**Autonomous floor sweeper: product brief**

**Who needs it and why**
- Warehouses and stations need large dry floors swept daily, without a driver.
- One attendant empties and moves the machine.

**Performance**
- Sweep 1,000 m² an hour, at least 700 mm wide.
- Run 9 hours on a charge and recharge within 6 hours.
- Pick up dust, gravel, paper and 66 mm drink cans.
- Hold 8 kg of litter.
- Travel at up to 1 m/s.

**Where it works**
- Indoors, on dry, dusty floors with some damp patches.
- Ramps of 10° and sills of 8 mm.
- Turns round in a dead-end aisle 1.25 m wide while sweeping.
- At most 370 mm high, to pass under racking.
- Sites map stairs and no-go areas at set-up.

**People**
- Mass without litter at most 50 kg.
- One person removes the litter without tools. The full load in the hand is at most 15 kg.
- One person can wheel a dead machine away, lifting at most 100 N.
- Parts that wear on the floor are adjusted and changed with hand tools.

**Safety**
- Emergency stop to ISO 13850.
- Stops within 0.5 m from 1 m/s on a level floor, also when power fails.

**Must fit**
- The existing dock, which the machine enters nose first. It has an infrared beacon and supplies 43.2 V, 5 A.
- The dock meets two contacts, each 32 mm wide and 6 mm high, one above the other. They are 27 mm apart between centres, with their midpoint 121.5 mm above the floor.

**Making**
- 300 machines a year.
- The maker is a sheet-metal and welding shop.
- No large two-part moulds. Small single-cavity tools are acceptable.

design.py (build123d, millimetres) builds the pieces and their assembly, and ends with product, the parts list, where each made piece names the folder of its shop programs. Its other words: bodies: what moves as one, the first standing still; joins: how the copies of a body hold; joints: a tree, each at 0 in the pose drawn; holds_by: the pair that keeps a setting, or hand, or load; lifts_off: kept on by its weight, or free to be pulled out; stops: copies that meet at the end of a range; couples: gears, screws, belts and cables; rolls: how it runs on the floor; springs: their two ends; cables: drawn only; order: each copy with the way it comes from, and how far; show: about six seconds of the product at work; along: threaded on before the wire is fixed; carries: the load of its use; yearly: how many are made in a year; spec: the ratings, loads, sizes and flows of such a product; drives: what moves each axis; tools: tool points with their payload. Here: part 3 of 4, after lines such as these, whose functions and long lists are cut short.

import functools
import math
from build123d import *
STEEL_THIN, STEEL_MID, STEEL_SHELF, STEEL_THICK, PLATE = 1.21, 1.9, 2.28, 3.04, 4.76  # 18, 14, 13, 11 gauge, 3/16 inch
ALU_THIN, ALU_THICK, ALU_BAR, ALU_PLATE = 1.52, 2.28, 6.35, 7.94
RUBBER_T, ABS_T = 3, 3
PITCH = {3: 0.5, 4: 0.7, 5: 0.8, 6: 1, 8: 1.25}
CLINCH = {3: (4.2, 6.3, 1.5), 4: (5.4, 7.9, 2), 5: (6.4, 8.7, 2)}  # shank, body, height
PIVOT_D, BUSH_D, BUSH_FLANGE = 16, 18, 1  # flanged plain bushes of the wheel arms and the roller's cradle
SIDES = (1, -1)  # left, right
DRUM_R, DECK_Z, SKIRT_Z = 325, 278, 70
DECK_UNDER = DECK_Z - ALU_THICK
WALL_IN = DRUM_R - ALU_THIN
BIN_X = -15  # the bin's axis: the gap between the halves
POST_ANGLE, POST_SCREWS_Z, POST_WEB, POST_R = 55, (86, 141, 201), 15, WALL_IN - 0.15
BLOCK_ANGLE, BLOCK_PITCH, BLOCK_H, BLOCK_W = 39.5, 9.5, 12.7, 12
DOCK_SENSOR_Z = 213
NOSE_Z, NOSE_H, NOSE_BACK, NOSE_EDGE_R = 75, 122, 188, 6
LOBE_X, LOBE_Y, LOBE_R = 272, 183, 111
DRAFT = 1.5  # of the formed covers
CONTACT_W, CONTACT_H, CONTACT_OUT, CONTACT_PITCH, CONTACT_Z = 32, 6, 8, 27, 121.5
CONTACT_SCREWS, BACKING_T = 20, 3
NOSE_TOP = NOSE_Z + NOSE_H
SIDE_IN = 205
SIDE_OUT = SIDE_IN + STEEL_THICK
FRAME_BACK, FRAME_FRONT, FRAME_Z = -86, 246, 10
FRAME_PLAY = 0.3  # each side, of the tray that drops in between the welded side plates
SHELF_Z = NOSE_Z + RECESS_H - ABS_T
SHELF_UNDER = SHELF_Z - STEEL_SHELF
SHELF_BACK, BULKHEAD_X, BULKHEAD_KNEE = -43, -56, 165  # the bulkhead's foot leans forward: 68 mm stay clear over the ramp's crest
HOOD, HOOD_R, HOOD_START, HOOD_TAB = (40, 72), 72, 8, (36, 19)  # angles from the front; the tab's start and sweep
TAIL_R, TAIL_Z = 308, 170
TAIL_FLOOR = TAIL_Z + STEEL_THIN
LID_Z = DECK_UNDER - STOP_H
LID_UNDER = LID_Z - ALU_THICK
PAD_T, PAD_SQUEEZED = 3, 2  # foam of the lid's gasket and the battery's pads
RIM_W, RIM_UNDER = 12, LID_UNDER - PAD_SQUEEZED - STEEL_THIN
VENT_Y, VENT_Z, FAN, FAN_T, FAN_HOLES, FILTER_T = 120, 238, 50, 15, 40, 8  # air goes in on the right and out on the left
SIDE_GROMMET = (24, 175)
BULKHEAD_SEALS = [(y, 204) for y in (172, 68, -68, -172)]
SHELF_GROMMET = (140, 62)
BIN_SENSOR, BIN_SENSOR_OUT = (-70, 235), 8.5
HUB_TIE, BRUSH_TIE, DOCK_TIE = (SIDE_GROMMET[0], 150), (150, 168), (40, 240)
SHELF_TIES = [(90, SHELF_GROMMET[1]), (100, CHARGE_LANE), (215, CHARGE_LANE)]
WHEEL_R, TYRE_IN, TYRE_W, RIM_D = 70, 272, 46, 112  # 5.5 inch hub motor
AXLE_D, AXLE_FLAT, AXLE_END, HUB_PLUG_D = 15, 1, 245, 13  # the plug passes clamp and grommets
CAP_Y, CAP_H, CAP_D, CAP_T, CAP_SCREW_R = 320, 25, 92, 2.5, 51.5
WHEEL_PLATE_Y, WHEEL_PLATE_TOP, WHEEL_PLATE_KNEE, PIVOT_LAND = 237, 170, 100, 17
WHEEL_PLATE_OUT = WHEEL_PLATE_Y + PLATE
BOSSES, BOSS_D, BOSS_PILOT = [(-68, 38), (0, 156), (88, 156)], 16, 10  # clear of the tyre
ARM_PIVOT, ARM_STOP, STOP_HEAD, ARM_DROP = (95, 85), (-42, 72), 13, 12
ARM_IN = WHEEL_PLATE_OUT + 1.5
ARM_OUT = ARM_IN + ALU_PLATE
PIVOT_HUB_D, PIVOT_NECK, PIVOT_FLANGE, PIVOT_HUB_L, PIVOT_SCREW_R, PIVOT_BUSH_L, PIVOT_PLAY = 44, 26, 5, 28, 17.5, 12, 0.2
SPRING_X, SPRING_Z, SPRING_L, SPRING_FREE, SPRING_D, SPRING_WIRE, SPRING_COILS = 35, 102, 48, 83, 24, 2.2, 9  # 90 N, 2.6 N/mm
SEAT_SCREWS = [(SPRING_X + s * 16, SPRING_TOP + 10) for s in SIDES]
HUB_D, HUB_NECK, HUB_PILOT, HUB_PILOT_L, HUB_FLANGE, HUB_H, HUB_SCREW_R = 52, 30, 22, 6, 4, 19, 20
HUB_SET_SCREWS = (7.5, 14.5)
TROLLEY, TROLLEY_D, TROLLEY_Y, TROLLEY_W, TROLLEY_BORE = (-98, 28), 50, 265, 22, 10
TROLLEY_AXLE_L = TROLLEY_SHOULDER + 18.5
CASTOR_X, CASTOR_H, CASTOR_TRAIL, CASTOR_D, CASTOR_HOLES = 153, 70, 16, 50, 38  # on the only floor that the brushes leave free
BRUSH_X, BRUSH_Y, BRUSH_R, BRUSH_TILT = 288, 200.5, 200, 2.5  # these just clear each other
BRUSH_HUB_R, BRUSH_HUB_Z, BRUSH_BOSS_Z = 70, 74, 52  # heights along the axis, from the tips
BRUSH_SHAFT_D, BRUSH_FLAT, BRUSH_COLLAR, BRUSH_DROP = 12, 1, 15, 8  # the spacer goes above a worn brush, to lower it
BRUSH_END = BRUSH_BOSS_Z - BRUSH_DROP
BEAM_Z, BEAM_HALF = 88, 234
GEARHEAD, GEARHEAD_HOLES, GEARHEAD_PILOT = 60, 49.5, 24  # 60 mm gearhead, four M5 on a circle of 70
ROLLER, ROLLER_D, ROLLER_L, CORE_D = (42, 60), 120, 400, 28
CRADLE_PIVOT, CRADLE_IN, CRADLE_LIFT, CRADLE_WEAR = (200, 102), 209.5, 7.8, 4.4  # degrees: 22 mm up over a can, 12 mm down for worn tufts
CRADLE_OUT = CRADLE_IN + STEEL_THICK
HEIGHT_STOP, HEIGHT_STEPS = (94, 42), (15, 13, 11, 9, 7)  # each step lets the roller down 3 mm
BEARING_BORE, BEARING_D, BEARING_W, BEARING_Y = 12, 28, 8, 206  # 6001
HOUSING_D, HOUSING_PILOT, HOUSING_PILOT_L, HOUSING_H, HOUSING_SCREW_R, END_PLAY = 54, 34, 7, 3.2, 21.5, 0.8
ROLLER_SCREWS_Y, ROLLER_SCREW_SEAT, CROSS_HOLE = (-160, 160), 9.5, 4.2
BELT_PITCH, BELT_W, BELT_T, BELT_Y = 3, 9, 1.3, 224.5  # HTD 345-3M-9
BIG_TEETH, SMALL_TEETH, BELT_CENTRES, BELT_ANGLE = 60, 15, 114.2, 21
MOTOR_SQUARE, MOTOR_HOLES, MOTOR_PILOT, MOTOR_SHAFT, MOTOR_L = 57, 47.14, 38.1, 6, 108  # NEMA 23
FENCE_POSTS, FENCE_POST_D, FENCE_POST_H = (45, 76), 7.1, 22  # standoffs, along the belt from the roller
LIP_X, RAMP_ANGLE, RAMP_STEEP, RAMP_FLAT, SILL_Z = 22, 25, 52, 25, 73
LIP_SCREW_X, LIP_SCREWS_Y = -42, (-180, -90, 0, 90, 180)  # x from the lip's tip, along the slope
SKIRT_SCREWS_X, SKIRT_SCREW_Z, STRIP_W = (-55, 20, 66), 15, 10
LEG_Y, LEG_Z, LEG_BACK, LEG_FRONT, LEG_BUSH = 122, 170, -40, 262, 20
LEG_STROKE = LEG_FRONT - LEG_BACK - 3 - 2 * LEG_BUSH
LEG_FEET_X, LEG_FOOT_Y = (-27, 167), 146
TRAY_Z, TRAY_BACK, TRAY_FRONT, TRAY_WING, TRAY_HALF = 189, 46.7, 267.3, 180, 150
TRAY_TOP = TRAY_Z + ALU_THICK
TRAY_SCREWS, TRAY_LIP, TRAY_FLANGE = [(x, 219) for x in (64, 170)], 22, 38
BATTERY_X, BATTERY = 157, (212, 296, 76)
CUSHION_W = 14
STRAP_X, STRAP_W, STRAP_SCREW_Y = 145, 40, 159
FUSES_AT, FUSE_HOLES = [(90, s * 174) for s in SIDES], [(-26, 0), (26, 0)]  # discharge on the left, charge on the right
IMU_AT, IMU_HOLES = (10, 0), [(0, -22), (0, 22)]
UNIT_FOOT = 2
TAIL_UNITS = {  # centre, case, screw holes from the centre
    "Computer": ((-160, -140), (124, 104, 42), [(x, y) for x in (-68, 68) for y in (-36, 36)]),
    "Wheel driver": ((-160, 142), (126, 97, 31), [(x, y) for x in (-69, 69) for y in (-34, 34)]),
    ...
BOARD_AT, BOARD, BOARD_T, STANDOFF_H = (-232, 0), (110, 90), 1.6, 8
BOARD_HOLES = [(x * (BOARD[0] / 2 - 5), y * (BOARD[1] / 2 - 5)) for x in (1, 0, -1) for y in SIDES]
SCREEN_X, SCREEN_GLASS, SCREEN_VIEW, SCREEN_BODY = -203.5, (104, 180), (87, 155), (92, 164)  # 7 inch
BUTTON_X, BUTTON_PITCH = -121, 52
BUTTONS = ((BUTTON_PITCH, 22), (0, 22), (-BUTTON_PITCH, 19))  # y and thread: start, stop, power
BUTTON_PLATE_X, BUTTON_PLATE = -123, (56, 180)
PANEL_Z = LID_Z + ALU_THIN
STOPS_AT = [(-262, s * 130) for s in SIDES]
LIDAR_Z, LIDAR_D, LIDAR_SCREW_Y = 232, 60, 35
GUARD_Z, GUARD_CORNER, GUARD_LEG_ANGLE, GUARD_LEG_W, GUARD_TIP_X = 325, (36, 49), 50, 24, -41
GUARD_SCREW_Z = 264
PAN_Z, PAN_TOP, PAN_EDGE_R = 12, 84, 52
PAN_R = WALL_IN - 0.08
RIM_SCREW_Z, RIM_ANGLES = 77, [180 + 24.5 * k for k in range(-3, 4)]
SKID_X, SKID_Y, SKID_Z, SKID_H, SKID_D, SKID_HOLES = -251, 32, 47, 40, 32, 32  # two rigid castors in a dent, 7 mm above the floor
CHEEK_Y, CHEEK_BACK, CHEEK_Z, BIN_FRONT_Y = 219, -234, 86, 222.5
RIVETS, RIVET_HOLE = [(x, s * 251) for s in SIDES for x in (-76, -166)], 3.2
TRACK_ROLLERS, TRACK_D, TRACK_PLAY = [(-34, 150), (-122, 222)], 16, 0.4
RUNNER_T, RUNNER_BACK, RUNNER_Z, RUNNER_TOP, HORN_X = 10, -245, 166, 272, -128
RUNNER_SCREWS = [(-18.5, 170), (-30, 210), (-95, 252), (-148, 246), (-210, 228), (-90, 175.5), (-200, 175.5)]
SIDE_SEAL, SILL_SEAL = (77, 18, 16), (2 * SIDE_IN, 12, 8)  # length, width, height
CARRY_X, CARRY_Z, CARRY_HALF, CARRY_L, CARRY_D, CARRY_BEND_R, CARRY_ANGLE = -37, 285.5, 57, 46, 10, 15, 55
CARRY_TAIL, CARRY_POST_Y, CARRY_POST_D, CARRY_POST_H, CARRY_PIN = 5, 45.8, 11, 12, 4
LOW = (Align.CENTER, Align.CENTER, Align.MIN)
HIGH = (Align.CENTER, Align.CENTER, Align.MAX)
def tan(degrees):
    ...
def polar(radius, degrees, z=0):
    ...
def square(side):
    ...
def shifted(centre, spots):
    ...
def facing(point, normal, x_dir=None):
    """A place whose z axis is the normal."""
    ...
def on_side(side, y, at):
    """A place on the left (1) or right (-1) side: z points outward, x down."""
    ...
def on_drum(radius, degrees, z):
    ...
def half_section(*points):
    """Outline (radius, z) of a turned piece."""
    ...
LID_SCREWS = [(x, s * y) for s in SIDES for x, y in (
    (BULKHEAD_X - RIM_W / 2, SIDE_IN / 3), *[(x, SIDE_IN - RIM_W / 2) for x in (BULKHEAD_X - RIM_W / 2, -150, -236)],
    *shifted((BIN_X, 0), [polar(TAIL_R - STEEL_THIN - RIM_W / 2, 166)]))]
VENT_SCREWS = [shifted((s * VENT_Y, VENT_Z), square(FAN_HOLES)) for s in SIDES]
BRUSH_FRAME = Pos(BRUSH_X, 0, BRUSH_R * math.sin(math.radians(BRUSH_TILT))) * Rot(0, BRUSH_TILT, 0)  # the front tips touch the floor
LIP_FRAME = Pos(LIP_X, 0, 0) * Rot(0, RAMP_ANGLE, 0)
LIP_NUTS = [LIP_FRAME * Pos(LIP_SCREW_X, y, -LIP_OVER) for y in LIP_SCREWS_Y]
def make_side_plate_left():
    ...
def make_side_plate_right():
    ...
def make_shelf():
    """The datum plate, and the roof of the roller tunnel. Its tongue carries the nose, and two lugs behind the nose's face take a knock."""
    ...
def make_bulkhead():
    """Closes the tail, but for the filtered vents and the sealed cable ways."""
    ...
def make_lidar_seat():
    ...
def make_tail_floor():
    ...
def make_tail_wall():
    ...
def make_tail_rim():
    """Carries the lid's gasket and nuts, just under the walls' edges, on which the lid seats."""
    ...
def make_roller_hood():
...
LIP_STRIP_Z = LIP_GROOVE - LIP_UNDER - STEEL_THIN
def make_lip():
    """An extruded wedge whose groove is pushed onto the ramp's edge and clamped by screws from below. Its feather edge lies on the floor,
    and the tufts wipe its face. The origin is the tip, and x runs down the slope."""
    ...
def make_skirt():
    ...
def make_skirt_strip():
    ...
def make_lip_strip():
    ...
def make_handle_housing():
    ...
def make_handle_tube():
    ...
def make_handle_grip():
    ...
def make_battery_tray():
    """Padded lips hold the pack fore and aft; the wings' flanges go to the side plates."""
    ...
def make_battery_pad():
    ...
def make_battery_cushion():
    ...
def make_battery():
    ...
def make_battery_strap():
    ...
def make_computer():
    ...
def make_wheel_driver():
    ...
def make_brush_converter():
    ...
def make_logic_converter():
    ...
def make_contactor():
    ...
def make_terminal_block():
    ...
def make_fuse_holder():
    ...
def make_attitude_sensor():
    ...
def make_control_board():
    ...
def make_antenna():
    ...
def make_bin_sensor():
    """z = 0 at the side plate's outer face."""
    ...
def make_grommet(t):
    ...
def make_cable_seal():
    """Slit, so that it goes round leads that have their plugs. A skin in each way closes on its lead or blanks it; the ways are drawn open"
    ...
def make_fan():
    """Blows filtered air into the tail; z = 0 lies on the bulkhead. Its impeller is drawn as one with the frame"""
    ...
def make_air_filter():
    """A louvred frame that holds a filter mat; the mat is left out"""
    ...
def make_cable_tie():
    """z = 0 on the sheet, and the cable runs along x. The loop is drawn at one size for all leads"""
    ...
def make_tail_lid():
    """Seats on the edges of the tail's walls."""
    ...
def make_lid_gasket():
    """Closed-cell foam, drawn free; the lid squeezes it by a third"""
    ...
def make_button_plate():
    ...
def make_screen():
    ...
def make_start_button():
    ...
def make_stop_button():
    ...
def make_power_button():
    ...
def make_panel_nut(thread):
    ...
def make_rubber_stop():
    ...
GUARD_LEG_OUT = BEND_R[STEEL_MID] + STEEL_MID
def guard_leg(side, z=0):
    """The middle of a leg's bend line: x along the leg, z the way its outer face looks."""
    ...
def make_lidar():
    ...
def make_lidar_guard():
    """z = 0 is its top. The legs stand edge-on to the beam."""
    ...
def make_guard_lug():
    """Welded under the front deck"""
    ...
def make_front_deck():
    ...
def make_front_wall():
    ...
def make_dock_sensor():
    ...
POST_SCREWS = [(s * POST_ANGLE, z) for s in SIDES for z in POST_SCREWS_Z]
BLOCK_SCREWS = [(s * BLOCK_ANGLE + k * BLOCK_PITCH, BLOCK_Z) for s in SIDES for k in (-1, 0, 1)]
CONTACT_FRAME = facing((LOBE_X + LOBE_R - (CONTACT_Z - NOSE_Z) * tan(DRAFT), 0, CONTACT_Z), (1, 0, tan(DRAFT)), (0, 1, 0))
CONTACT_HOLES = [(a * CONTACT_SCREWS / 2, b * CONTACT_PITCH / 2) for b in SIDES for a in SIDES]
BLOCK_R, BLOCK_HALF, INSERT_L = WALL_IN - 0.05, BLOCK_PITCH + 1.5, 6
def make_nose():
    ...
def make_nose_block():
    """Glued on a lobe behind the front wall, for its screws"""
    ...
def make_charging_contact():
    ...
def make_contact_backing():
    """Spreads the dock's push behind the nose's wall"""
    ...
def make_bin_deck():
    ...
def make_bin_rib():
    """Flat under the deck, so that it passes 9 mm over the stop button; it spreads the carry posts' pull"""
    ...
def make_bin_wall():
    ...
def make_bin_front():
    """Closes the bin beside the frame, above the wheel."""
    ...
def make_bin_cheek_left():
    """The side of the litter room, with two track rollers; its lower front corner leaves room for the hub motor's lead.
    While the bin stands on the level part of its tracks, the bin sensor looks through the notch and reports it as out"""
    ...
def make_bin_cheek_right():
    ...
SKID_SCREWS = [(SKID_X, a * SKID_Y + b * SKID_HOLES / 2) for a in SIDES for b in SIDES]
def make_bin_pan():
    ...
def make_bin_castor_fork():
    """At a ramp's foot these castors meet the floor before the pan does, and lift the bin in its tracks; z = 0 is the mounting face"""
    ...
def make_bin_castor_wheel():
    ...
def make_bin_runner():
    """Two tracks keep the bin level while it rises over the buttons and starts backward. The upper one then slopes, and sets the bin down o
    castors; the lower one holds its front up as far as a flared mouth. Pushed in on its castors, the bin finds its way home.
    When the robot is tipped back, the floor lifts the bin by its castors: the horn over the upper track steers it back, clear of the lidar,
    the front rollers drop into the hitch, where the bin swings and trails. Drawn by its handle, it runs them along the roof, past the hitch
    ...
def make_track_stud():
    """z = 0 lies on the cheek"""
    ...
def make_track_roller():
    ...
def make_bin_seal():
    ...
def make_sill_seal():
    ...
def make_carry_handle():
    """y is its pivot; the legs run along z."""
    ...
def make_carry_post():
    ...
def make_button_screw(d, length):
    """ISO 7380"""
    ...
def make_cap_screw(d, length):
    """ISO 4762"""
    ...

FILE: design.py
def make_countersunk_screw(d, length):
    """ISO 10642; z = 0 is the top of the head."""
    r = 1.12 * d
    with BuildPart() as part:
        revolve(half_section((0, 0), (0, -length), (0.4 * d, -length), (d / 2, 0.1 * d - length), (d / 2, d / 2 - r), (r, 0)), Axis.Z)
        with BuildSketch():
            RegularPolygon({4: 1.25}[d], 6, major_radius=False)
        extrude(amount=-0.4 * d, mode=Mode.SUBTRACT)
    return part.part


def make_bush(length):
    """Flanged plain bush; z = 0 is the flange's underside."""
    bore, end = PIVOT_D / 2 + 0.04, BUSH_FLANGE - length
    with BuildPart() as part:
        revolve(half_section((bore, end), (BUSH_D / 2 - 0.3, end), (BUSH_D / 2, end + 0.5), (BUSH_D / 2, 0), (12, 0), (12, BUSH_FLANGE), (bore, BUSH_FLANGE)), Axis.Z)
    return part.part


def make_set_screw(d, length):
    """ISO 4026"""
    with BuildPart() as part:
        Cylinder(d / 2, length, align=HIGH)
        chamfer(part.edges().group_by(Axis.Z)[0], 0.12 * d)
        with BuildSketch():
            RegularPolygon(d / 4, 6, major_radius=False)
        extrude(amount=-d / 2, mode=Mode.SUBTRACT)
    return part.part


def make_nut(d, flats, hexagon, high):
    with BuildPart() as part:
        with BuildSketch():
            RegularPolygon(flats / 2, 6, major_radius=False)
        extrude(amount=hexagon)
        Cylinder(0.47 * flats, high, align=LOW)
        Hole(d / 2)
    return part.part


def make_clinch_nut(d):
    shank, body, high = CLINCH[d]
    with BuildPart() as part:
        revolve(half_section((d / 2, -0.9), (shank / 2, -0.9), (shank / 2, 0), (body / 2, 0), (body / 2, high), (d / 2, high)), Axis.Z)
    return part.part


def make_ring(bore, outside, high):
    """Washers, standoffs and the rings of a bearing."""
    with BuildPart() as part:
        Cylinder(outside / 2, high, align=LOW)
        Hole(bore / 2)
    return part.part


def make_insert():
    with BuildPart() as part:
        Cylinder(2.5, INSERT_L, align=HIGH)
        Hole(2)
    return part.part


def make_dowel(d, length):
    with BuildPart() as part:
        Cylinder(d / 2, length, align=LOW)
        chamfer(part.edges().filter_by(GeomType.CIRCLE), 0.3)
    return part.part


def make_rivet(d, grip):
    with BuildPart() as part:
        with BuildSketch(Plane.XZ):
            with BuildLine():
                Polyline((0.875 * d, 0), (d / 2, 0), (d / 2, -grip), (0.875 * d, -grip))
                RadiusArc((0.875 * d, -grip), (0, -grip - 0.6 * d), d)
                Line((0, -grip - 0.6 * d), (0, 0.6 * d))
                RadiusArc((0, 0.6 * d), (0.875 * d, 0), d)
            make_face()
        revolve(axis=Axis.Z)
    return part.part


# ================================================================ places of the pieces that stand more than once
def both_sides(y, *spots):
    return [on_side(s, y, at) for s in SIDES for at in spots]


def upright(side, inner, t, x, z):
    """A flat piece that stands along x against a side, from inner to inner + t."""
    return facing((x, inner + t if side > 0 else -inner, z), (0, -1, 0), (1, 0, 0))


def plates(inner, t):
    """The same flat piece, drawn in the xz plane, on the left and on the right."""
    return [Pos(0, inner, 0), Pos(0, -inner - t, 0)]


def above(z, spots):
    return [Pos(p[0], p[1], z) for p in spots]


def on_bulkhead(spots, ahead=0):
    return [facing((BULKHEAD_X + ahead, y, z), (1, 0, 0), (0, 1, 0)) for y, z in spots]


def below(z, spots):
    return [Pos(p[0], p[1], z) * FLIP for p in spots]


FLIP = Rot(180, 0, 0)
BIN = Pos(BIN_X, 0, 0)
BRUSHES = [BRUSH_FRAME * Pos(0, s * BRUSH_Y, 0) for s in SIDES]
ROLLER_AXIS = on_side(1, 0, ROLLER)
BELT_WAY = (polar(1, BELT_ANGLE).X, 0, polar(1, BELT_ANGLE).Y)
CASTORS = [BIN * Pos(SKID_X, s * SKID_Y, SKID_Z) for s in SIDES]
SPRING_Y = ARM_IN + ALU_PLATE / 2
FENCE_Y = CRADLE_IN + FENCE_POST_H + STEEL_THIN
LEG_FEET = [(x, s * LEG_FOOT_Y) for x in LEG_FEET_X for s in SIDES]
UNIT_SCREWS = [p for at, _, holes in TAIL_UNITS.values() for p in shifted(at, holes)]
TRAY_NUTS = [(STRAP_X, s * STRAP_SCREW_Y) for s in SIDES] + [p for at in FUSES_AT for p in shifted(at, FUSE_HOLES)]
LIDAR_SCREWS = [(0, s * LIDAR_SCREW_Y) for s in SIDES]
CASTOR_SCREWS = shifted((CASTOR_X, 0), square(CASTOR_HOLES))
FLANGE_IN = SIDE_IN - FRAME_PLAY - ALU_THICK
BOARD_Z = TAIL_Z + STANDOFF_H

PLACES = {
    "Wheel boss": both_sides(SIDE_OUT, *BOSSES),
    "Frame nut": [on_drum(POST_R - STEEL_THICK, *p) * FLIP for p in POST_SCREWS],
    "Height nut": [p * FLIP for p in both_sides(SIDE_IN, HEIGHT_STOP)],
    "Castor nut": above(CASTOR_H + STEEL_THICK, CASTOR_SCREWS),
    "Cable tie": both_sides(SIDE_OUT, HUB_TIE) + [p * FLIP * Rot(0, 0, 90) for p in (*both_sides(SIDE_IN, BRUSH_TIE), on_side(-1, SIDE_IN, DOCK_TIE))] + above(SHELF_Z, SHELF_TIES),
    "Side grommet": both_sides(SIDE_IN, SIDE_GROMMET),
    "Cable seal": on_bulkhead(BULKHEAD_SEALS),
    # wheels
    "Wheel plate": plates(WHEEL_PLATE_Y, PLATE),
    "Plate screw": both_sides(WHEEL_PLATE_OUT, *BOSSES),
    "Pivot pin": both_sides(WHEEL_PLATE_OUT, ARM_PIVOT),
    "Stop screw": both_sides(WHEEL_PLATE_OUT, ARM_STOP),
    "Stop nut": [p * FLIP for p in both_sides(WHEEL_PLATE_Y, ARM_STOP)],
    "Wheel arm": plates(ARM_IN, ALU_PLATE),
    "Pivot hub": both_sides(ARM_OUT, ARM_PIVOT),
    "Pivot hub screw": both_sides(ARM_OUT + PIVOT_FLANGE, *shifted(ARM_PIVOT, PIVOT_SCREWS)),
    "Pivot bush": [p * q for p in both_sides(ARM_OUT, ARM_PIVOT) for q in (Pos(0, 0, PIVOT_LOW) * FLIP, Pos(0, 0, PIVOT_HIGH))],
    "Pivot washer": both_sides(WHEEL_PLATE_OUT + PIN_L, ARM_PIVOT),
    "Pivot screw": both_sides(WHEEL_PLATE_OUT + PIN_L + 2, ARM_PIVOT),
    "Wheel spring": above(SPRING_Z, [(SPRING_X, s * SPRING_Y) for s in SIDES]),
    "Spring seat": plates(WHEEL_PLATE_OUT, ALU_PLATE),
    "Seat screw": both_sides(WHEEL_PLATE_OUT + ALU_PLATE, *SEAT_SCREWS),
    "Axle clamp": both_sides(ARM_OUT, AXLE),
    "Clamp screw": both_sides(ARM_OUT + HUB_FLANGE, *shifted(AXLE, HUB_SCREWS)),
    "Axle set screw": [p * on_drum(AXLE_D / 2 - AXLE_FLAT + 8, 0, z) for p in both_sides(ARM_OUT, AXLE) for z in HUB_SET_SCREWS],
    "Hub brake": both_sides(TYRE_IN + 28, AXLE),
    **dict.fromkeys(("Hub stator", "Hub rotor", "Tyre"), both_sides(TYRE_IN, AXLE)),
    "Wheel cap": both_sides(CAP_Y, AXLE),
    "Cap screw": [p * Pos(q) for p in both_sides(CAP_Y + CAP_T, AXLE) for q in CAP_SCREWS],
    "Trolley axle": both_sides(WHEEL_PLATE_OUT, TROLLEY),
    "Trolley wheel": both_sides(TROLLEY_Y, TROLLEY),
    "Trolley washer": both_sides(WHEEL_PLATE_OUT + TROLLEY_AXLE_L, TROLLEY),
    "Trolley screw": both_sides(WHEEL_PLATE_OUT + TROLLEY_AXLE_L + 1.6, TROLLEY),
    "Trolley nut": [p * FLIP for p in both_sides(WHEEL_PLATE_Y, TROLLEY)],
    "Castor screw": below(CASTOR_H - 2.5, CASTOR_SCREWS),
    # side brushes
    **dict.fromkeys(("Gearmotor", "Gearmotor shaft"), [p * Pos(0, 0, BEAM_Z + STEEL_THICK) for p in BRUSHES]),
    "Gearmotor screw": [p * q for p in BRUSHES for q in below(BEAM_Z, square(GEARHEAD_HOLES))],
    "Thread guard": [p * Pos(0, 0, BRUSH_HUB_Z) for p in BRUSHES],
    "Side brush": BRUSHES,
    "Brush spacer": [p * Pos(0, 0, BRUSH_END) for p in BRUSHES],
    "Brush washer": [p * Pos(0, 0, BRUSH_END) * FLIP for p in BRUSHES],
    "Brush screw": [p * Pos(0, 0, BRUSH_END - 1.6) * FLIP for p in BRUSHES],
    # roller
    "Cradle bush": both_sides(SIDE_OUT, CRADLE_PIVOT),
    "Cradle washer": both_sides(CRADLE_OUT, CRADLE_PIVOT),
    "Cradle screw": both_sides(CRADLE_OUT + 1.6, CRADLE_PIVOT),
    "Height stop": both_sides(SIDE_OUT, HEIGHT_STOP),
    "Height screw": both_sides(SIDE_OUT + PLATE, HEIGHT_STOP),
    **dict.fromkeys(("Bearing inner ring", "Bearing outer ring"), both_sides(BEARING_Y, ROLLER)),
    "Bearing housing": both_sides(CRADLE_OUT, ROLLER),
    "Housing screw": both_sides(CRADLE_OUT + HOUSING_H, *shifted(ROLLER, HOUSING_SCREWS)),
    "Roller half": [ROLLER_AXIS * Rot(0, 0, a) for a in (0, 180)],
    "Roller screw": [ROLLER_AXIS * on_drum(ROLLER_SCREW_SEAT, 0, y) for y in ROLLER_SCREWS_Y],
    "Roller nut": [ROLLER_AXIS * on_drum(ROLLER_SCREW_SEAT, 180, y) for y in ROLLER_SCREWS_Y],
    "Motor screw": [on_side(1, CRADLE_OUT, p) for p in MOTOR_SCREWS],
    "Roller set screw": [on_side(1, BELT_Y, ROLLER) * on_drum(BEARING_BORE / 2 - SHAFT_FLAT + 16, 0, 0)],
    "Motor set screw": [on_side(1, BELT_Y, MOTOR) * on_drum(MOTOR_SHAFT / 2 - 0.5 + 6, 0, SMALL_SCREW_Z)],
    "Belt guard post": [on_side(1, CRADLE_IN, p) for p in FENCE_SCREWS],
    "Belt guard screw": [on_side(1, FENCE_Y, p) for p in FENCE_SCREWS],
    "Skirt": [upright(s, SIDE_OUT, RUBBER_T, SKIRT_X, SKIRT_SCREW_Z) for s in SIDES],
    "Skirt strip": [upright(s, SIDE_OUT + RUBBER_T, STEEL_MID, SKIRT_X, SKIRT_SCREW_Z) for s in SIDES],
    "Skirt screw": both_sides(SIDE_OUT + RUBBER_T + STEEL_MID, *[(x, SKIRT_SCREW_Z) for x in SKIRT_SCREWS_X]),
    "Lip nut": LIP_NUTS,
    "Lip screw": [LIP_FRAME * p for p in below(LIP_STRIP_Z, [(LIP_SCREW_X, y) for y in LIP_SCREWS_Y])],
    # pull handle, battery and electronics
    "Handle tube": [Pos(0, s * LEG_Y, LEG_Z) for s in SIDES],
    "Handle nut": below(SHELF_UNDER, LEG_FEET),
    "Handle screw": above(SHELF_Z + 5, LEG_FEET),
    "Tray screw": both_sides(SIDE_OUT, *TRAY_SCREWS),
    "Tray nut": below(TRAY_Z, TRAY_NUTS) + [p * FLIP for p in both_sides(FLANGE_IN, *TRAY_SCREWS)],
    "Battery cushion": [facing((x + s * ALU_THICK, 0, TRAY_Z + TRAY_LIP - CUSHION_W / 2 - 0.5), (s, 0, 0), (0, 1, 0)) for s, x in zip(SIDES, (TRAY_BACK, TRAY_FRONT))],
    "Strap screw": above(TRAY_TOP + STEEL_MID, TRAY_NUTS[:2]),
    "Fuse screw": above(TRAY_TOP + UNIT_FOOT, TRAY_NUTS[2:]),
    "Floor nut": below(TAIL_Z, UNIT_SCREWS),
    "Unit screw": above(TAIL_FLOOR + UNIT_FOOT, UNIT_SCREWS),
    "Standoff": above(TAIL_Z, shifted(BOARD_AT, BOARD_HOLES)),
    "Board screw": above(BOARD_Z + BOARD_T, shifted(BOARD_AT, BOARD_HOLES)),
    "Small nut": below(SHELF_UNDER, shifted(IMU_AT, IMU_HOLES)) + below(LIDAR_Z - STEEL_SHELF, LIDAR_SCREWS) + [p * FLIP for p in on_bulkhead(VENT_SCREWS[0])],
    "Sensor screw": above(SHELF_Z + UNIT_FOOT, shifted(IMU_AT, IMU_HOLES)),
    "Lidar screw": above(LIDAR_Z + 4, LIDAR_SCREWS),
    "Air filter": on_bulkhead([(s * VENT_Y, VENT_Z) for s in SIDES], STEEL_MID),
    "Filter screw": on_bulkhead(VENT_SCREWS[0], STEEL_MID + FILTER_T),
    "Fan screw": on_bulkhead(VENT_SCREWS[1], STEEL_MID + FILTER_T),
    # panel
    "Lid nut": below(RIM_UNDER, LID_SCREWS),
    "Lid screw": above(LID_Z, LID_SCREWS),
    "Button nut": below(LID_UNDER, [(BUTTON_X, y) for y, _ in BUTTONS[:2]]),
    "Power button nut": below(LID_UNDER, [(BUTTON_X, BUTTONS[2][0])]),
    "Rubber stop": below(LID_Z, STOPS_AT),
    # nose and front cover
    "Nose block": [Rot(0, 0, s * BLOCK_ANGLE) * Pos(0, 0, NOSE_TOP) for s in SIDES],
    "Insert": [on_drum(BLOCK_R - 0.05, *p) for p in BLOCK_SCREWS],
    "Charging contact": [CONTACT_FRAME * Pos(0, s * CONTACT_PITCH / 2) for s in SIDES],
    "Contact washer": [CONTACT_FRAME * p for p in below(-ABS_T - BACKING_T, CONTACT_HOLES)],
    "Contact screw": [CONTACT_FRAME * p for p in below(-ABS_T - BACKING_T - 0.5, CONTACT_HOLES)],
    "Antenna": [Pos(LOBE_X + 72, s * (LOBE_Y + 12), NOSE_TOP - ABS_T) for s in SIDES],
    "Guard lug": [guard_leg(s, GUARD_SCREW_Z) * Pos(0, 0, GUARD_LEG_OUT - STEEL_MID) for s in SIDES],
    "Guard screw": [guard_leg(s, GUARD_SCREW_Z) * Pos(0, 0, GUARD_LEG_OUT) for s in SIDES],
    "Wall screw": [on_drum(DRUM_R, *p) for p in POST_SCREWS + BLOCK_SCREWS],
    "Dock sensor nut": [on_drum(WALL_IN - 0.15, 0, DOCK_SENSOR_Z) * FLIP],
    # bin
    "Bin runner": plates(SIDE_OUT, RUNNER_T),
    "Runner screw": [p * FLIP for p in both_sides(SIDE_IN, *RUNNER_SCREWS)],
    **dict.fromkeys(("Track stud", "Track roller"), [p * FLIP for p in both_sides(CHEEK_Y, *TRACK_ROLLERS)]),
    "Track nut": both_sides(CHEEK_Y + ALU_THICK, *TRACK_ROLLERS),
    "Bin seal": both_sides(SIDE_OUT, (FRAME_BACK + SIDE_SEAL[1] / 2 + 1, RUNNER_Z - 1 - SIDE_SEAL[0] / 2)),
    "Bin castor fork": CASTORS,
    "Bin castor wheel": [p * on_drum(0, 90, SKID_D / 2 - SKID_H) for p in CASTORS],
    "Bin castor screw": [BIN * p for p in below(SKID_Z - 2, SKID_SCREWS)],
    "Bin castor nut": [BIN * p for p in above(SKID_Z + ABS_T, SKID_SCREWS)],
    "Bin front": [facing((BIN_X - ALU_THICK / 2, s * (WALL_IN - 0.05 + BIN_FRONT_Y) / 2, DECK_UNDER), (1, 0, 0), (0, 1, 0)) for s in SIDES],
    "Rivet": [BIN * p for p in above(DECK_Z, RIVETS)],
    "Rim screw": [BIN * on_drum(DRUM_R, a, RIM_SCREW_Z) for a in RIM_ANGLES],
    "Rim nut": [BIN * on_drum(PAN_R - (PAN_TOP - RIM_SCREW_Z + 4) * tan(DRAFT) - ABS_T - 0.02, a, RIM_SCREW_Z) * FLIP for a in RIM_ANGLES],
    "Carry post": above(DECK_Z, [(CARRY_X, s * CARRY_POST_Y) for s in SIDES]),
    "Post nut": below(DECK_UNDER - ALU_BAR, [(CARRY_X, s * CARRY_POST_Y) for s in SIDES]),
    "Carry pin": both_sides(CARRY_HALF + CARRY_D / 2 - 20.5, (CARRY_X, CARRY_Z)),
}

# Screws without a lock nut or wave washer go in with medium threadlocker; those through plastics have a nylon locking patch instead.
BUTTON_SCREWS = {  # ISO 7380: thread, length
    "Plate screw": (6, 16), "Pivot hub screw": (4, 12), "Pivot screw": (8, 12), "Seat screw": (5, 12), "Cap screw": (3, 8), "Trolley screw": (6, 55),
    "Castor screw": (5, 8), "Gearmotor screw": (5, 10), "Brush screw": (6, 12), "Cradle screw": (6, 12), "Height screw": (5, 10),
    "Motor screw": (4, 8), "Belt guard screw": (4, 8), "Skirt screw": (3, 8), "Lip screw": (3, 6), "Handle screw": (5, 10), "Tray screw": (4, 8), "Strap screw": (4, 8),
    "Fuse screw": (4, 8), "Unit screw": (4, 6), "Board screw": (3, 6), "Sensor screw": (3, 6), "Lidar screw": (3, 8), "Filter screw": (3, 12), "Fan screw": (3, 16),
    "Lid screw": (3, 8), "Contact screw": (3, 10), "Guard screw": (4, 8), "Wall screw": (4, 8), "Runner screw": (4, 12), "Rim screw": (4, 12),
    "Bin castor screw": (4, 12),
}


def copies(name, piece):
    return [place * piece for place in PLACES[name]]


def screws(name):
    return copies(name, make_button_screw(*BUTTON_SCREWS[name]))


def on_floor(unit):
    return Pos(*TAIL_UNITS[unit][0], TAIL_FLOOR)


if __name__ == "__main__":
    assembly = Compound(children=[
        Pos(0, SIDE_IN, 0) * make_side_plate_left(),  # Side plate left-1
        Pos(0, -SIDE_OUT, 0) * make_side_plate_right(),  # Side plate right-1
        Pos(0, 0, SHELF_UNDER) * make_shelf(),  # Shelf-1
        Pos(0, 0, 0) * make_bulkhead(),  # Bulkhead-1
        Pos(0, 0, LIDAR_Z - STEEL_SHELF) * make_lidar_seat(),  # Lidar seat-1
        Pos(0, 0, TAIL_Z) * make_tail_floor(),  # Tail floor-1
        Pos(BIN_X, 0, TAIL_Z) * make_tail_wall(),  # Tail wall-1
        Pos(0, 0, RIM_UNDER) * make_tail_rim(),  # Tail rim-1
        Pos(HOOD[0], 0, HOOD[1]) * make_roller_hood(),  # Roller hood-1
        Pos(0, 0, 0) * make_ramp(),  # Ramp-1
        BRUSH_FRAME * Pos(0, 0, BEAM_Z) * make_brush_beam(),  # Brush beam-1
        Pos(0, 0, 0) * make_castor_bracket(),  # Castor bracket-1
        Rot(0, 0, POST_ANGLE) * make_wall_post_left(),  # Wall post left-1
        Rot(0, 0, -POST_ANGLE) * make_wall_post_right(),  # Wall post right-1
        *copies("Wheel boss", make_wheel_boss()),  # Wheel boss
        *copies("Frame nut", make_clinch_nut(4)),  # Frame nut
        *copies("Height nut", make_clinch_nut(5)),  # Height nut
        *copies("Castor nut", make_clinch_nut(5)),  # Castor nut
        *copies("Cable tie", make_cable_tie()),  # Cable tie
        *copies("Side grommet", make_grommet(STEEL_THICK)),  # Side grommet
        Pos(*SHELF_GROMMET, SHELF_UNDER) * make_grommet(STEEL_SHELF),  # Grommet-1
        *copies("Cable seal", make_cable_seal()),  # Cable seal
        *copies("Wheel plate", make_wheel_plate()),  # Wheel plate
        *screws("Plate screw"),  # Plate screw
        *copies("Pivot pin", make_pivot_pin()),  # Pivot pin
        *copies("Stop screw", make_cap_screw(8, 16)),  # Stop screw
        *copies("Stop nut", make_nut(8, 13, 6.8, 9.2)),  # Stop nut
        *copies("Wheel arm", make_wheel_arm()),  # Wheel arm
        *copies("Pivot hub", make_pivot_hub()),  # Pivot hub
        *screws("Pivot hub screw"),  # Pivot hub screw
        *copies("Pivot bush", make_bush(PIVOT_BUSH_L)),  # Pivot bush
        *copies("Pivot washer", make_ring(8.4, 24, 2)),  # Pivot washer
        *screws("Pivot screw"),  # Pivot screw
        *copies("Wheel spring", make_wheel_spring()),  # Wheel spring
        *copies("Spring seat", make_spring_seat()),  # Spring seat
        *screws("Seat screw"),  # Seat screw
        *copies("Axle clamp", make_axle_clamp()),  # Axle clamp
        *copies("Clamp screw", make_cap_screw(4, 12)),  # Clamp screw
        *copies("Axle set screw", make_set_screw(5, 8)),  # Axle set screw
        *copies("Hub stator", make_hub_stator()),  # Hub stator

        *copies("Hub brake", make_hub_brake()),  # Hub brake
        *copies("Hub rotor", make_hub_rotor()),  # Hub rotor
        *copies("Tyre", make_tyre()),  # Tyre
        *copies("Wheel cap", make_wheel_cap()),  # Wheel cap
        *screws("Cap screw"),  # Cap screw
        *copies("Trolley axle", make_trolley_axle()),  # Trolley axle
        *copies("Trolley wheel", make_trolley_wheel()),  # Trolley wheel
        *copies("Trolley washer", make_ring(6.4, 12, 1.6)),  # Trolley washer
        *screws("Trolley screw"),  # Trolley screw
        *copies("Trolley nut", make_nut(6, 10, 5.2, 7)),  # Trolley nut
        Pos(CASTOR_X, 0, CASTOR_H) * make_castor_plate(),  # Castor plate-1
        Pos(CASTOR_X, 0, CASTOR_H) * make_castor_fork(),  # Castor fork-1
        on_side(1, 0, (CASTOR_X - CASTOR_TRAIL, CASTOR_D / 2)) * make_castor_wheel(),  # Castor wheel-1
        *screws("Castor screw"),  # Castor screw
        *copies("Gearmotor", make_gearmotor()),  # Gearmotor
        *copies("Gearmotor shaft", make_gearmotor_shaft()),  # Gearmotor shaft
        *screws("Gearmotor screw"),  # Gearmotor screw
        *copies("Thread guard", make_thread_guard()),  # Thread guard
        *copies("Side brush", make_side_brush()),  # Side brush
        *copies("Brush spacer", make_ring(BRUSH_SHAFT_D + 0.2, 22, BRUSH_DROP)),  # Brush spacer
        *copies("Brush washer", make_ring(6.4, 18, 1.6)),  # Brush washer
        *screws("Brush screw"),  # Brush screw
        *copies("Cradle bush", make_bush(4)),  # Cradle bush
        on_side(1, 0, CRADLE_PIVOT) * make_cross_shaft(),  # Cross shaft-1
        Pos(0, CRADLE_IN, 0) * make_cradle_arm_left(),  # Cradle arm left-1
        Pos(0, -CRADLE_OUT, 0) * make_cradle_arm_right(),  # Cradle arm right-1
        *copies("Cradle washer", make_ring(6.4, 18, 1.6)),  # Cradle washer
        *screws("Cradle screw"),  # Cradle screw
        *copies("Height stop", make_height_stop()),  # Height stop
        *screws("Height screw"),  # Height screw
        ROLLER_AXIS * make_roller_shaft(),  # Roller shaft-1
        *copies("Bearing inner ring", make_ring(BEARING_BORE, 17.1, BEARING_W)),  # Bearing inner ring
        *copies("Bearing outer ring", make_ring(17.2, BEARING_D, BEARING_W)),  # Bearing outer ring
        *copies("Bearing housing", make_bearing_housing()),  # Bearing housing
        *copies("Housing screw", make_countersunk_screw(4, 6)),  # Housing screw
        *copies("Roller half", make_roller_half()),  # Roller half
        *copies("Roller screw", make_cap_screw(4, 25)),  # Roller screw
        *copies("Roller nut", make_nut(4, 7, 3.2, 5)),  # Roller nut
        on_side(1, CRADLE_IN, MOTOR) * make_roller_motor(),  # Roller motor-1
        on_side(1, CRADLE_IN, MOTOR) * make_roller_motor_shaft(),  # Roller motor shaft-1
        *screws("Motor screw"),  # Motor screw
        on_side(1, BELT_Y, ROLLER) * make_roller_pulley(),  # Roller pulley-1
        on_side(1, BELT_Y, MOTOR) * make_motor_pulley(),  # Motor pulley-1
        *copies("Roller set screw", make_set_screw(4, 16)),  # Roller set screw
        *copies("Motor set screw", make_set_screw(3, 6)),  # Motor set screw
        facing((ROLLER[0], BELT_Y, ROLLER[1]), (0, -1, 0), BELT_WAY) * make_belt(),  # Belt-1
        *copies("Belt guard post", make_ring(4, FENCE_POST_D, FENCE_POST_H)),  # Belt guard post
        facing((0, FENCE_Y, 0), (0, -1, 0), (1, 0, 0)) * make_belt_guard(),  # Belt guard-1
        *screws("Belt guard screw"),  # Belt guard screw
        *copies("Lip nut", make_clinch_nut(3)),  # Lip nut
        LIP_FRAME * make_lip(),  # Lip-1
        LIP_FRAME * Pos(LIP_SCREW_X, 0, LIP_STRIP_Z) * Rot(0, 0, 90) * make_lip_strip(),  # Lip strip-1
        *screws("Lip screw"),  # Lip screw
        *copies("Skirt", make_skirt()),  # Skirt
        *copies("Skirt strip", make_skirt_strip()),  # Skirt strip
        *screws("Skirt screw"),  # Skirt screw
        Pos(0, 0, LEG_Z) * make_handle_housing(),  # Handle housing-1
        *copies("Handle tube", make_handle_tube()),  # Handle tube
        Pos(0, 0, LEG_Z) * make_handle_grip(),  # Handle grip-1
        *copies("Handle nut", make_clinch_nut(5)),  # Handle nut
        *screws("Handle screw"),  # Handle screw
        Pos(0, 0, TRAY_Z) * make_battery_tray(),  # Battery tray-1
        *screws("Tray screw"),  # Tray screw
        *copies("Tray nut", make_clinch_nut(4)),  # Tray nut
        Pos(BATTERY_X, 0, TRAY_TOP) * make_battery_pad(),  # Battery pad-1
        *copies("Battery cushion", make_battery_cushion()),  # Battery cushion
        Pos(BATTERY_X, 0, TRAY_TOP + PAD_SQUEEZED) * make_battery(),  # Battery-1
        Pos(STRAP_X, 0, TRAY_TOP) * make_battery_strap(),  # Battery strap-1
        *screws("Strap screw"),  # Strap screw
        Pos(*FUSES_AT[0], TRAY_TOP) * make_fuse_holder(),  # Fuse holder-1
        Pos(*FUSES_AT[1], TRAY_TOP) * make_fuse_holder(),  # Charge fuse holder-1
        *screws("Fuse screw"),  # Fuse screw
        on_floor("Computer") * make_computer(),  # Computer-1
        on_floor("Wheel driver") * make_wheel_driver(),  # Wheel driver-1
        on_floor("Brush converter") * make_brush_converter(),  # Brush converter-1
        on_floor("Logic converter") * make_logic_converter(),  # Logic converter-1
        on_floor("Contactor") * make_contactor(),  # Contactor-1
        on_floor("Terminal block") * make_terminal_block(),  # Terminal block-1
        *copies("Floor nut", make_clinch_nut(4)),  # Floor nut
        *screws("Unit screw"),  # Unit screw
        Pos(*BOARD_AT, BOARD_Z) * make_control_board(),  # Control board-1
        *copies("Standoff", make_ring(3, CLINCH[3][0], STANDOFF_H)),  # Standoff
        *screws("Board screw"),  # Board screw
        Pos(*IMU_AT, SHELF_Z) * make_attitude_sensor(),  # Attitude sensor-1
        *copies("Small nut", make_clinch_nut(3)),  # Small nut
        *screws("Sensor screw"),  # Sensor screw
        on_side(1, SIDE_OUT, BIN_SENSOR) * make_bin_sensor(),  # Bin sensor-1
        on_side(1, SIDE_IN, BIN_SENSOR) * FLIP * make_nut(8, 13, 4, 4),  # Bin sensor nut-1
        Pos(0, 0, LIDAR_Z) * make_lidar(),  # Lidar-1
        *screws("Lidar screw"),  # Lidar screw
        facing((BULKHEAD_X, -VENT_Y, VENT_Z), (-1, 0, 0), (0, 1, 0)) * make_fan(),  # Fan-1
        *copies("Air filter", make_air_filter()),  # Air filter
        *screws("Filter screw"),  # Filter screw
        *screws("Fan screw"),  # Fan screw
        Pos(0, 0, RIM_UNDER + STEEL_THIN) * make_lid_gasket(),  # Lid gasket-1
        Pos(0, 0, LID_Z) * make_tail_lid(),  # Tail lid-1
        *copies("Lid nut", make_clinch_nut(3)),  # Lid nut
        *screws("Lid screw"),  # Lid screw
        Pos(SCREEN_X, 0, LID_Z) * make_screen(),  # Screen-1
        Pos(BUTTON_PLATE_X, 0, LID_Z) * make_button_plate(),  # Button plate-1
        Pos(BUTTON_X, BUTTONS[0][0], PANEL_Z) * make_start_button(),  # Start button-1
        Pos(BUTTON_X, BUTTONS[1][0], PANEL_Z) * make_stop_button(),  # Stop button-1
        Pos(BUTTON_X, BUTTONS[2][0], PANEL_Z) * make_power_button(),  # Power button-1
        *copies("Button nut", make_panel_nut(BUTTONS[0][1])),  # Button nut
        *copies("Power button nut", make_panel_nut(BUTTONS[2][1])),  # Power button nut
        *copies("Rubber stop", make_rubber_stop()),  # Rubber stop
        Pos(0, 0, NOSE_Z) * make_nose(),  # Nose-1
        *copies("Nose block", make_nose_block()),  # Nose block
        *copies("Insert", make_insert()),  # Insert
        *copies("Charging contact", make_charging_contact()),  # Charging contact
        CONTACT_FRAME * Pos(0, 0, -ABS_T) * make_contact_backing(),  # Contact backing-1
        *copies("Contact washer", make_ring(3.2, 7, 0.5)),  # Contact washer
        *screws("Contact screw"),  # Contact screw
        *copies("Antenna", make_antenna()),  # Antenna
        Pos(0, 0, DECK_UNDER) * make_front_deck(),  # Front deck-1
        Pos(0, 0, 0) * make_front_wall(),  # Front wall-1
        *copies("Guard lug", make_guard_lug()),  # Guard lug
        Pos(0, 0, GUARD_Z) * make_lidar_guard(),  # Lidar guard-1
        *screws("Guard screw"),  # Guard screw
        on_drum(DRUM_R, 0, DOCK_SENSOR_Z) * make_dock_sensor(),  # Dock sensor-1
        *copies("Dock sensor nut", make_panel_nut(12)),  # Dock sensor nut
        *screws("Wall screw"),  # Wall screw
        *copies("Bin runner", make_bin_runner()),  # Bin runner
        *screws("Runner screw"),  # Runner screw
        *copies("Bin seal", make_bin_seal()),  # Bin seal
        facing((FRAME_BACK, 0, SILL_Z), (-1, 0, 0), (0, 1, 0)) * make_sill_seal(),  # Sill seal-1
        BIN * Pos(0, 0, DECK_UNDER) * make_bin_deck(),  # Bin deck-1
        Pos(0, 0, DECK_UNDER) * make_bin_rib(),  # Bin rib-1
        BIN * make_bin_wall(),  # Bin wall-1
        *copies("Bin front", make_bin_front()),  # Bin front
        BIN * make_bin_cheek_left(),  # Bin cheek left-1
        BIN * make_bin_cheek_right(),  # Bin cheek right-1
        *copies("Rivet", make_rivet(3, 2 * ALU_THICK)),  # Rivet
        *copies("Track nut", make_clinch_nut(5)),  # Track nut
        *copies("Track stud", make_track_stud()),  # Track stud
        *copies("Track roller", make_track_roller()),  # Track roller
        BIN * make_bin_pan(),  # Bin pan-1
        *copies("Bin castor fork", make_bin_castor_fork()),  # Bin castor fork
        *copies("Bin castor wheel", make_bin_castor_wheel()),  # Bin castor wheel
        *screws("Bin castor screw"),  # Bin castor screw
        *copies("Bin castor nut", make_nut(4, 7, 3.2, 5)),  # Bin castor nut
        *screws("Rim screw"),  # Rim screw
        *copies("Rim nut", make_nut(4, 7, 3.2, 5)),  # Rim nut
        *copies("Carry post", make_carry_post()),  # Carry post
        *copies("Post nut", make_nut(6, 10, 5.2, 7)),  # Post nut
        *copies("Carry pin", make_dowel(CARRY_PIN, 20)),  # Carry pin
        Pos(CARRY_X, 0, CARRY_Z) * Rot(0, CARRY_ANGLE - 90, 0) * make_carry_handle(),  # Carry handle-1
    ])


# ================================================================ product
def each(name, *numbers):
    return [f"{name}-{n}" for n in numbers or range(1, len(PLACES.get(name, [0])) + 1)]


def share(name, side):
    """The copies on the left (0) or right (1) side."""
    count = len(PLACES[name]) // 2
    return each(name)[side * count:(side + 1) * count]


def shares(side, *names):
    return [copy for name in names for copy in share(name, side)]


def made(name, material, finish, **more):
    return {name: {"folder": name.lower().replace(" ", "_"), "material": material, "finish": finish, **more}}


def thread(d, start, end, male=False, pitch=None):
    return {"male": male, "d": d, "pitch": pitch or PITCH[d], "from": list(start), "to": list(end)}


def tapped(d, spots, top, bottom):
    return [thread(d, (*tuple(p)[:2], top), (*tuple(p)[:2], bottom)) for p in spots]


def unit(bought, material, finish, grams, **more):
    return {"bought": bought, "material": material, "finish": finish, "grams": grams, **more}


def put(names, way, travel):
    return {"put": [names] if isinstance(names, str) else names, "from": [round(v, 5) for v in way], "travel": travel}


def along_axis(name, travel, *numbers):
    """Each copy comes in along its own z axis; those that come the same way go in one step."""
    ways = {}
    for copy in each(name, *numbers):
        way = Plane(PLACES[name][int(copy.rpartition("-")[2]) - 1]).z_dir
        ways.setdefault(tuple(round(v, 5) for v in way), []).append(copy)
    return [put(names, way, travel) for way, names in ways.items()]


def in_turn(*names_and_travels):
    return [step for name, travel in names_and_travels for step in along_axis(name, travel)]


def on_one_side(side, *names_and_travels):
    """The same, for the copies on the left (0) or right (1) side."""
    return [step for name, travel in names_and_travels for step in along_axis(name, travel, *[int(c.rpartition("-")[2]) for c in share(name, side)])]


def clinched(sheet, way, travel=10):
    """A sheet takes its nuts under the press, before it is welded or screwed in."""
    return {"group": sheet.lower(), "steps": [{"put": [sheet + "-1"]}, put(CLINCHED[sheet], way, travel)]}


def handle_slide(name, on, y, pair, **more):
    return {"name": name, "type": "slide", "on": on, "moves": name, "at": [LEG_FRONT, y, LEG_Z], "axis": AHEAD, "range": [0, LEG_STROKE], "holds_by": pair, **more}


STEEL, ALUMINIUM = "mild steel S235", "aluminium 5052-H32"
BLACK, GREY, RED = "#161616 paint", "#3a3a3c paint", "#b3323f paint"
HUB_MOTOR = "5.5 inch hub servo motor 36 V 100 W, 1024-line encoder, spring-applied brake 24 V 6 N m, PU tyre"
GEARMOTOR = "DC gear motor 24 V 25 W, 30:1, 60 mm flange, sealed shaft 12 mm with flat and M6 end thread"
ROLLER_MOTOR = "DC motor 24 V 60 W 2500 rpm, NEMA 23 flange"
BEARING = "ball bearing 6001-2RS, 12 x 28 x 8"
CASTOR = "swivel castor 50 mm, plate 50 x 50, 40 kg"
BIN_CASTOR = "rigid castor 32 mm, 40 high, 20 kg"
TRACK_ROLLER = "ball-bearing track roller 16 x 6 with M5 stud"
PULL_HANDLE = "telescopic trolley handle, three sections, with spring pins"
UP, DOWN, AHEAD, ASTERN, LEFT, RIGHT = (0, 0, 1), (0, 0, -1), (1, 0, 0), (-1, 0, 0), (0, 1, 0), (0, -1, 0)
OUTWARD = (LEFT, RIGHT)
BRUSH_AXIS = Plane(BRUSH_FRAME).z_dir
LIP_FACE = Plane(LIP_FRAME).z_dir
FRONT_FACE = Plane(CONTACT_FRAME).z_dir
SIDE_NAMES = ("left", "right")
CROSS_MEMBERS = ("Shelf-1", "Bulkhead-1", "Tail floor-1", "Tail wall-1", "Tail rim-1", "Roller hood-1", "Ramp-1", "Brush beam-1")
CLINCHED = {  # the self-clinching nuts of each sheet
    "Side plate left": share("Height nut", 0), "Side plate right": share("Height nut", 1),
    "Wall post left": share("Frame nut", 0), "Wall post right": share("Frame nut", 1), "Castor bracket": each("Castor nut"), "Ramp": each("Lip nut"),
    "Shelf": each("Handle nut") + each("Small nut", 1, 2), "Lidar seat": each("Small nut", 3, 4), "Bulkhead": each("Small nut", 5, 6, 7, 8),
    "Tail floor": each("Floor nut") + each("Standoff"), "Tail rim": each("Lid nut"), "Battery tray": each("Tray nut"), "Cradle arm left": each("Belt guard post"),
    "Bin cheek left": share("Track nut", 0), "Bin cheek right": share("Track nut", 1),
}
TIED_TO = ["Side plate left", "Side plate right"] * 2 + ["Side plate right"] + ["Shelf"] * len(SHELF_TIES)
PAST_RAMP = [[0, 0, -8], [25, 0, -12], [0, 0, -70]]

PIECES = {
    **made("Side plate left", STEEL, BLACK), **made("Side plate right", STEEL, BLACK), **made("Shelf", STEEL, BLACK), **made("Bulkhead", STEEL, BLACK),
    **made("Tail floor", STEEL, BLACK), **made("Tail wall", STEEL, BLACK), **made("Roller hood", STEEL, BLACK), **made("Ramp", STEEL, BLACK),
    **made("Brush beam", STEEL, BLACK), **made("Castor bracket", STEEL, BLACK), **made("Wall post left", STEEL, BLACK), **made("Wall post right", STEEL, BLACK),
    **made("Wheel boss", STEEL, BLACK), **made("Wheel plate", "structural steel S355", BLACK), **made("Axle clamp", "free-cutting steel 11SMnPb30", "blackened steel"),
    **made("Lidar seat", STEEL, BLACK), **made("Tail rim", STEEL, BLACK), **made("Lid gasket", "foam", "black rubber"),
    **made("Pivot pin", "stainless steel 304", "stainless steel"), **made("Wheel arm", ALUMINIUM, BLACK), **made("Spring seat", ALUMINIUM, BLACK),
    **made("Pivot hub", "aluminium 6061-T6", "aluminium"), **made("Wheel spring", "spring steel", "blackened steel"),
    **made("Cradle arm left", STEEL, BLACK), **made("Cradle arm right", STEEL, BLACK), **made("Cross shaft", "aluminium 6061-T6", "aluminium"),
    **made("Height stop", STEEL, "zinc steel"),
    **made("Wheel cap", "ABS", "#2a2a2b plastic"), **made("Trolley axle", "free-cutting steel 11SMnPb30", "blackened steel"),
    **made("Thread guard", "acetal (POM)", "black plastic"), **made("Roller shaft", "stainless steel 303", "stainless steel"),
    **made("Bearing housing", "aluminium 6061-T6", "aluminium"), **made("Belt guard", STEEL, BLACK),
    **made("Lip", "rubber NBR", "black rubber"), **made("Lip strip", STEEL, BLACK),
    **made("Skirt", "rubber NBR", "black rubber"), **made("Skirt strip", STEEL, BLACK), **made("Battery tray", ALUMINIUM, "aluminium"),
    **made("Battery pad", "foam", "dark grey plastic"), **made("Battery cushion", "foam", "dark grey plastic"),
    **made("Battery strap", STEEL, "zinc steel"), **made("Control board", "FR4", "green plastic"),
    **made("Tail lid", ALUMINIUM, BLACK), **made("Button plate", ALUMINIUM, "#6e1d28 paint"), **made("Nose", "ABS", RED),
    **made("Nose block", "ABS", "black plastic"), **made("Contact backing", "acetal (POM)", "black plastic"),
    **made("Charging contact", "brass C360", "chrome"),
    **made("Front deck", ALUMINIUM, GREY), **made("Front wall", ALUMINIUM, GREY), **made("Guard lug", ALUMINIUM, GREY), **made("Lidar guard", STEEL, "#8c2f3b paint"),
    **made("Bin runner", "acetal (POM)", "black plastic"), **made("Bin deck", ALUMINIUM, GREY), **made("Bin wall", ALUMINIUM, GREY),
    **made("Bin front", ALUMINIUM, GREY), **made("Bin cheek left", ALUMINIUM, BLACK), **made("Bin cheek right", ALUMINIUM, BLACK), **made("Bin pan", "ABS", "#a8262f plastic"),
    **made("Bin rib", ALUMINIUM, GREY), **made("Carry post", "free-cutting steel 11SMnPb30", "blackened steel"), **made("Carry handle", STEEL, RED),
    "Hub stator": unit(HUB_MOTOR, "steel", "steel", 1050),
    "Hub brake": unit(HUB_MOTOR, "steel", "steel", 260),
    "Hub rotor": unit(HUB_MOTOR, "aluminium", "#232324 paint", 800, threads=tapped(3, CAP_SCREWS, CAP_Y - TYRE_IN, CAP_Y - TYRE_IN - 7)),
    "Pivot bush": unit("flanged polymer plain bush 16 x 18 x 12", "acetal (POM)", "dark grey plastic", 1.3),
    "Cradle bush": unit("flanged polymer plain bush 16 x 18 x 4", "acetal (POM)", "dark grey plastic", 0.7),
    "Pivot washer": unit("large washer ISO 7093, 8.4 x 24 x 2", "steel", "zinc steel", 6),
    **dict.fromkeys(("Brush washer", "Cradle washer"), unit("large washer ISO 7093, 6.4 x 18 x 1.6", "steel", "zinc steel", 3)),
    "Brush spacer": unit("nylon spacer 12.2 x 22 x 8", "PA6", "black plastic", 2.5),
    "Bin castor fork": unit(BIN_CASTOR, "steel", "blackened steel", 40), "Bin castor wheel": unit(BIN_CASTOR, "PA6", "black plastic", 12),
    "Track stud": unit(TRACK_ROLLER, "steel", "steel", 3, threads=[thread(5, (0, 0, 0), (0, 0, -6), True)]), "Track roller": unit(TRACK_ROLLER, "steel", "steel", 7),
    "Tyre": unit(HUB_MOTOR, "TPU", "black rubber", 290),
    "Trolley wheel": unit("PU wheel 50 x 22, plain bore 10", "PA6", "black plastic", 45),
    "Castor plate": unit(CASTOR, "steel", "zinc steel", 55), "Castor fork": unit(CASTOR, "steel", "zinc steel", 95), "Castor wheel": unit(CASTOR, "PA6", "black plastic", 40),
    "Gearmotor": unit(GEARMOTOR, "aluminium", "#202020 paint", 720, threads=tapped(5, square(GEARHEAD_HOLES), 0, 9)),
    "Gearmotor shaft": unit(GEARMOTOR, "steel", "steel", 130, threads=tapped(6, [(0, 0)], BRUSH_TIP, BRUSH_TIP + 15)),
    "Side brush": unit("conical side brush 400 mm, PP bristles in a PP hub, bore 12 with a flat", "PP", "#111111 plastic", 420),
    "Roller half": unit("roller brush half shell 400 x 120, nylon tufts in a PP core", "PP", "#1a1a1a plastic", 210),
    "Roller motor": unit(ROLLER_MOTOR, "steel", "#202020 paint", 720, threads=tapped(4, square(MOTOR_HOLES), 0, -6)),
    "Roller motor shaft": unit(ROLLER_MOTOR, "steel", "steel", 280),
    "Roller pulley": unit("timing pulley HTD 3M, 60 teeth, bore 12", "aluminium", "aluminium", 75, threads=[thread(4, (BEARING_BORE / 2, 0, 0), (pulley_r(BIG_TEETH), 0, 0))]),
    "Motor pulley": unit("timing pulley HTD 3M, 15 teeth, bore 6", "aluminium", "aluminium", 8, threads=[thread(3, (MOTOR_SHAFT / 2, 0, SMALL_SCREW_Z), (9, 0, SMALL_SCREW_Z))]),
    "Belt": unit("timing belt HTD 345-3M-9", "rubber", "black rubber", 9),
    "Bearing inner ring": unit(BEARING, "steel", "steel", 7), "Bearing outer ring": unit(BEARING, "steel", "steel", 15),
    "Handle housing": unit(PULL_HANDLE, "aluminium", "#1c1c1c paint", 420), "Handle tube": unit(PULL_HANDLE, "aluminium", "#1c1c1c paint", 100),
    "Handle grip": unit(PULL_HANDLE, "PA6", "#1e1e1e plastic", 330),
    "Battery": unit("LiFePO4 battery pack 38.4 V 25 Ah with BMS protection, thermistor, CAN and a switched charge port that wakes on the charger's voltage", "steel", "#24407a paint", 8200),
    "Fuse holder": unit("fuse holder with 30 A 58 V fuse", "PA6", "black plastic", 40),
    "Charge fuse holder": unit("fuse holder with 7.5 A 58 V fuse", "PA6", "black plastic", 40),
    "Fan": unit("fan 50 x 15, 12 V 1 W, with M3 inserts", "PBT-GF30", "black plastic", 25, threads=tapped(3, square(FAN_HOLES), 0, FAN_T)),
    "Air filter": unit("filter guard with mat for a 50 mm fan, IP54", "ABS", "black plastic", 9),
    "Computer": unit("fanless navigation computer 12 V 15 W with Wi-Fi", "aluminium", "aluminium", 620),
    "Wheel driver": unit("two-channel hub servo driver 24-48 V 15 A, CAN, with inrush limiter and two brake outputs", "aluminium", "#202020 paint", 420),
    "Brush converter": unit("DC-DC converter 30-60 V to 24 V 10 A with remote on input", "aluminium", "aluminium", 270),
    "Logic converter": unit("DC-DC converter 30-60 V to 12 V 4 A with remote on input", "aluminium", "aluminium", 80),
    "Contactor": unit("DC contactor 48 V 50 A, coil 24 V", "PA6", "black plastic", 120),
    "Terminal block": unit("distribution terminal block, 2 poles, 4 ways, 58 V 40 A, branches fused at 20, 10 and 3 A", "PA6", "light grey plastic", 55),
    "Attitude sensor": unit("attitude sensor (IMU) 5 V, USB, IP67", "aluminium", "#202020 paint", 45),
    "Bin sensor": unit("inductive proximity sensor M8 24 V, NPN, 4 mm on all metals", "brass", "steel", 15, threads=[thread(8, (0, 0, BIN_SENSOR_OUT - 0.5), (0, 0, -26), True, 1)]),
    "Lidar": unit("lidar 270 deg 25 m, 12 V 3 W", "PC", "#141414 plastic", 170),
    "Screen": unit("7 inch IPS touchscreen 12 V 4 W with cover glass", "glass", "#2a0c0c plastic", 260),
    "Start button": unit("push button 22 mm, green", "PC", "#27a567 plastic", 30, threads=[thread(22, (0, 0, 0), (0, 0, -16), True, 1)]),
    "Stop button": unit("emergency stop button 22 mm, two NC contacts 3 A", "PC", "#b01c2c plastic", 45, threads=[thread(22, (0, 0, 0), (0, 0, -16), True, 1)]),
    "Power button": unit("latching power switch 19 mm, two poles, 48 V 3 A", "aluminium", "#f0e6e6 plastic", 20, threads=[thread(19, (0, 0, 0), (0, 0, -16), True, 1)]),
    "Button nut": unit("panel nut M22x1", "brass", "steel", 6, threads=[thread(22, (0, 0, 0), (0, 0, 3), False, 1)]),
    "Power button nut": unit("panel nut M19x1", "brass", "steel", 5, threads=[thread(19, (0, 0, 0), (0, 0, 3), False, 1)]),
    "Dock sensor": unit("infrared dock receiver M12 5 V", "aluminium", RED, 14, threads=[thread(12, (0, 0, 0), (0, 0, -22), True, 1)]),
    "Dock sensor nut": unit("panel nut M12x1", "brass", "steel", 3, threads=[thread(12, (0, 0, 0), (0, 0, 3), False, 1)]),
    "Antenna": unit("adhesive Wi-Fi antenna 2.4 and 5 GHz", "ABS", "black plastic", 4),
    "Side grommet": unit("cable grommet 26 x 3, bore 20", "rubber", "black rubber", 3), "Grommet": unit("cable grommet 26 x 2, bore 20", "rubber", "black rubber", 3),
    "Cable seal": unit("slit cable seal 26 x 2, four ways for leads of 2 to 6 mm", "rubber", "black rubber", 4),
    "Bin seal": unit("self-adhesive foam seal with a sliding skin, 18 x 16, cut to 77", "foam", "black rubber", 3),
    "Sill seal": unit("self-adhesive foam seal with a sliding skin, 12 x 8, cut to 410", "foam", "black rubber", 5),
    "Cable tie": unit("push-mount cable tie 4.6 mm, for a hole of 4.8", "PA6", "black plastic", 1),
    **{name: {"bought": f"ISO7380 M{d}x{length}", "finish": "zinc steel" if name in ("Cap screw", "Contact screw") else "blackened steel"} for name, (d, length) in BUTTON_SCREWS.items()},
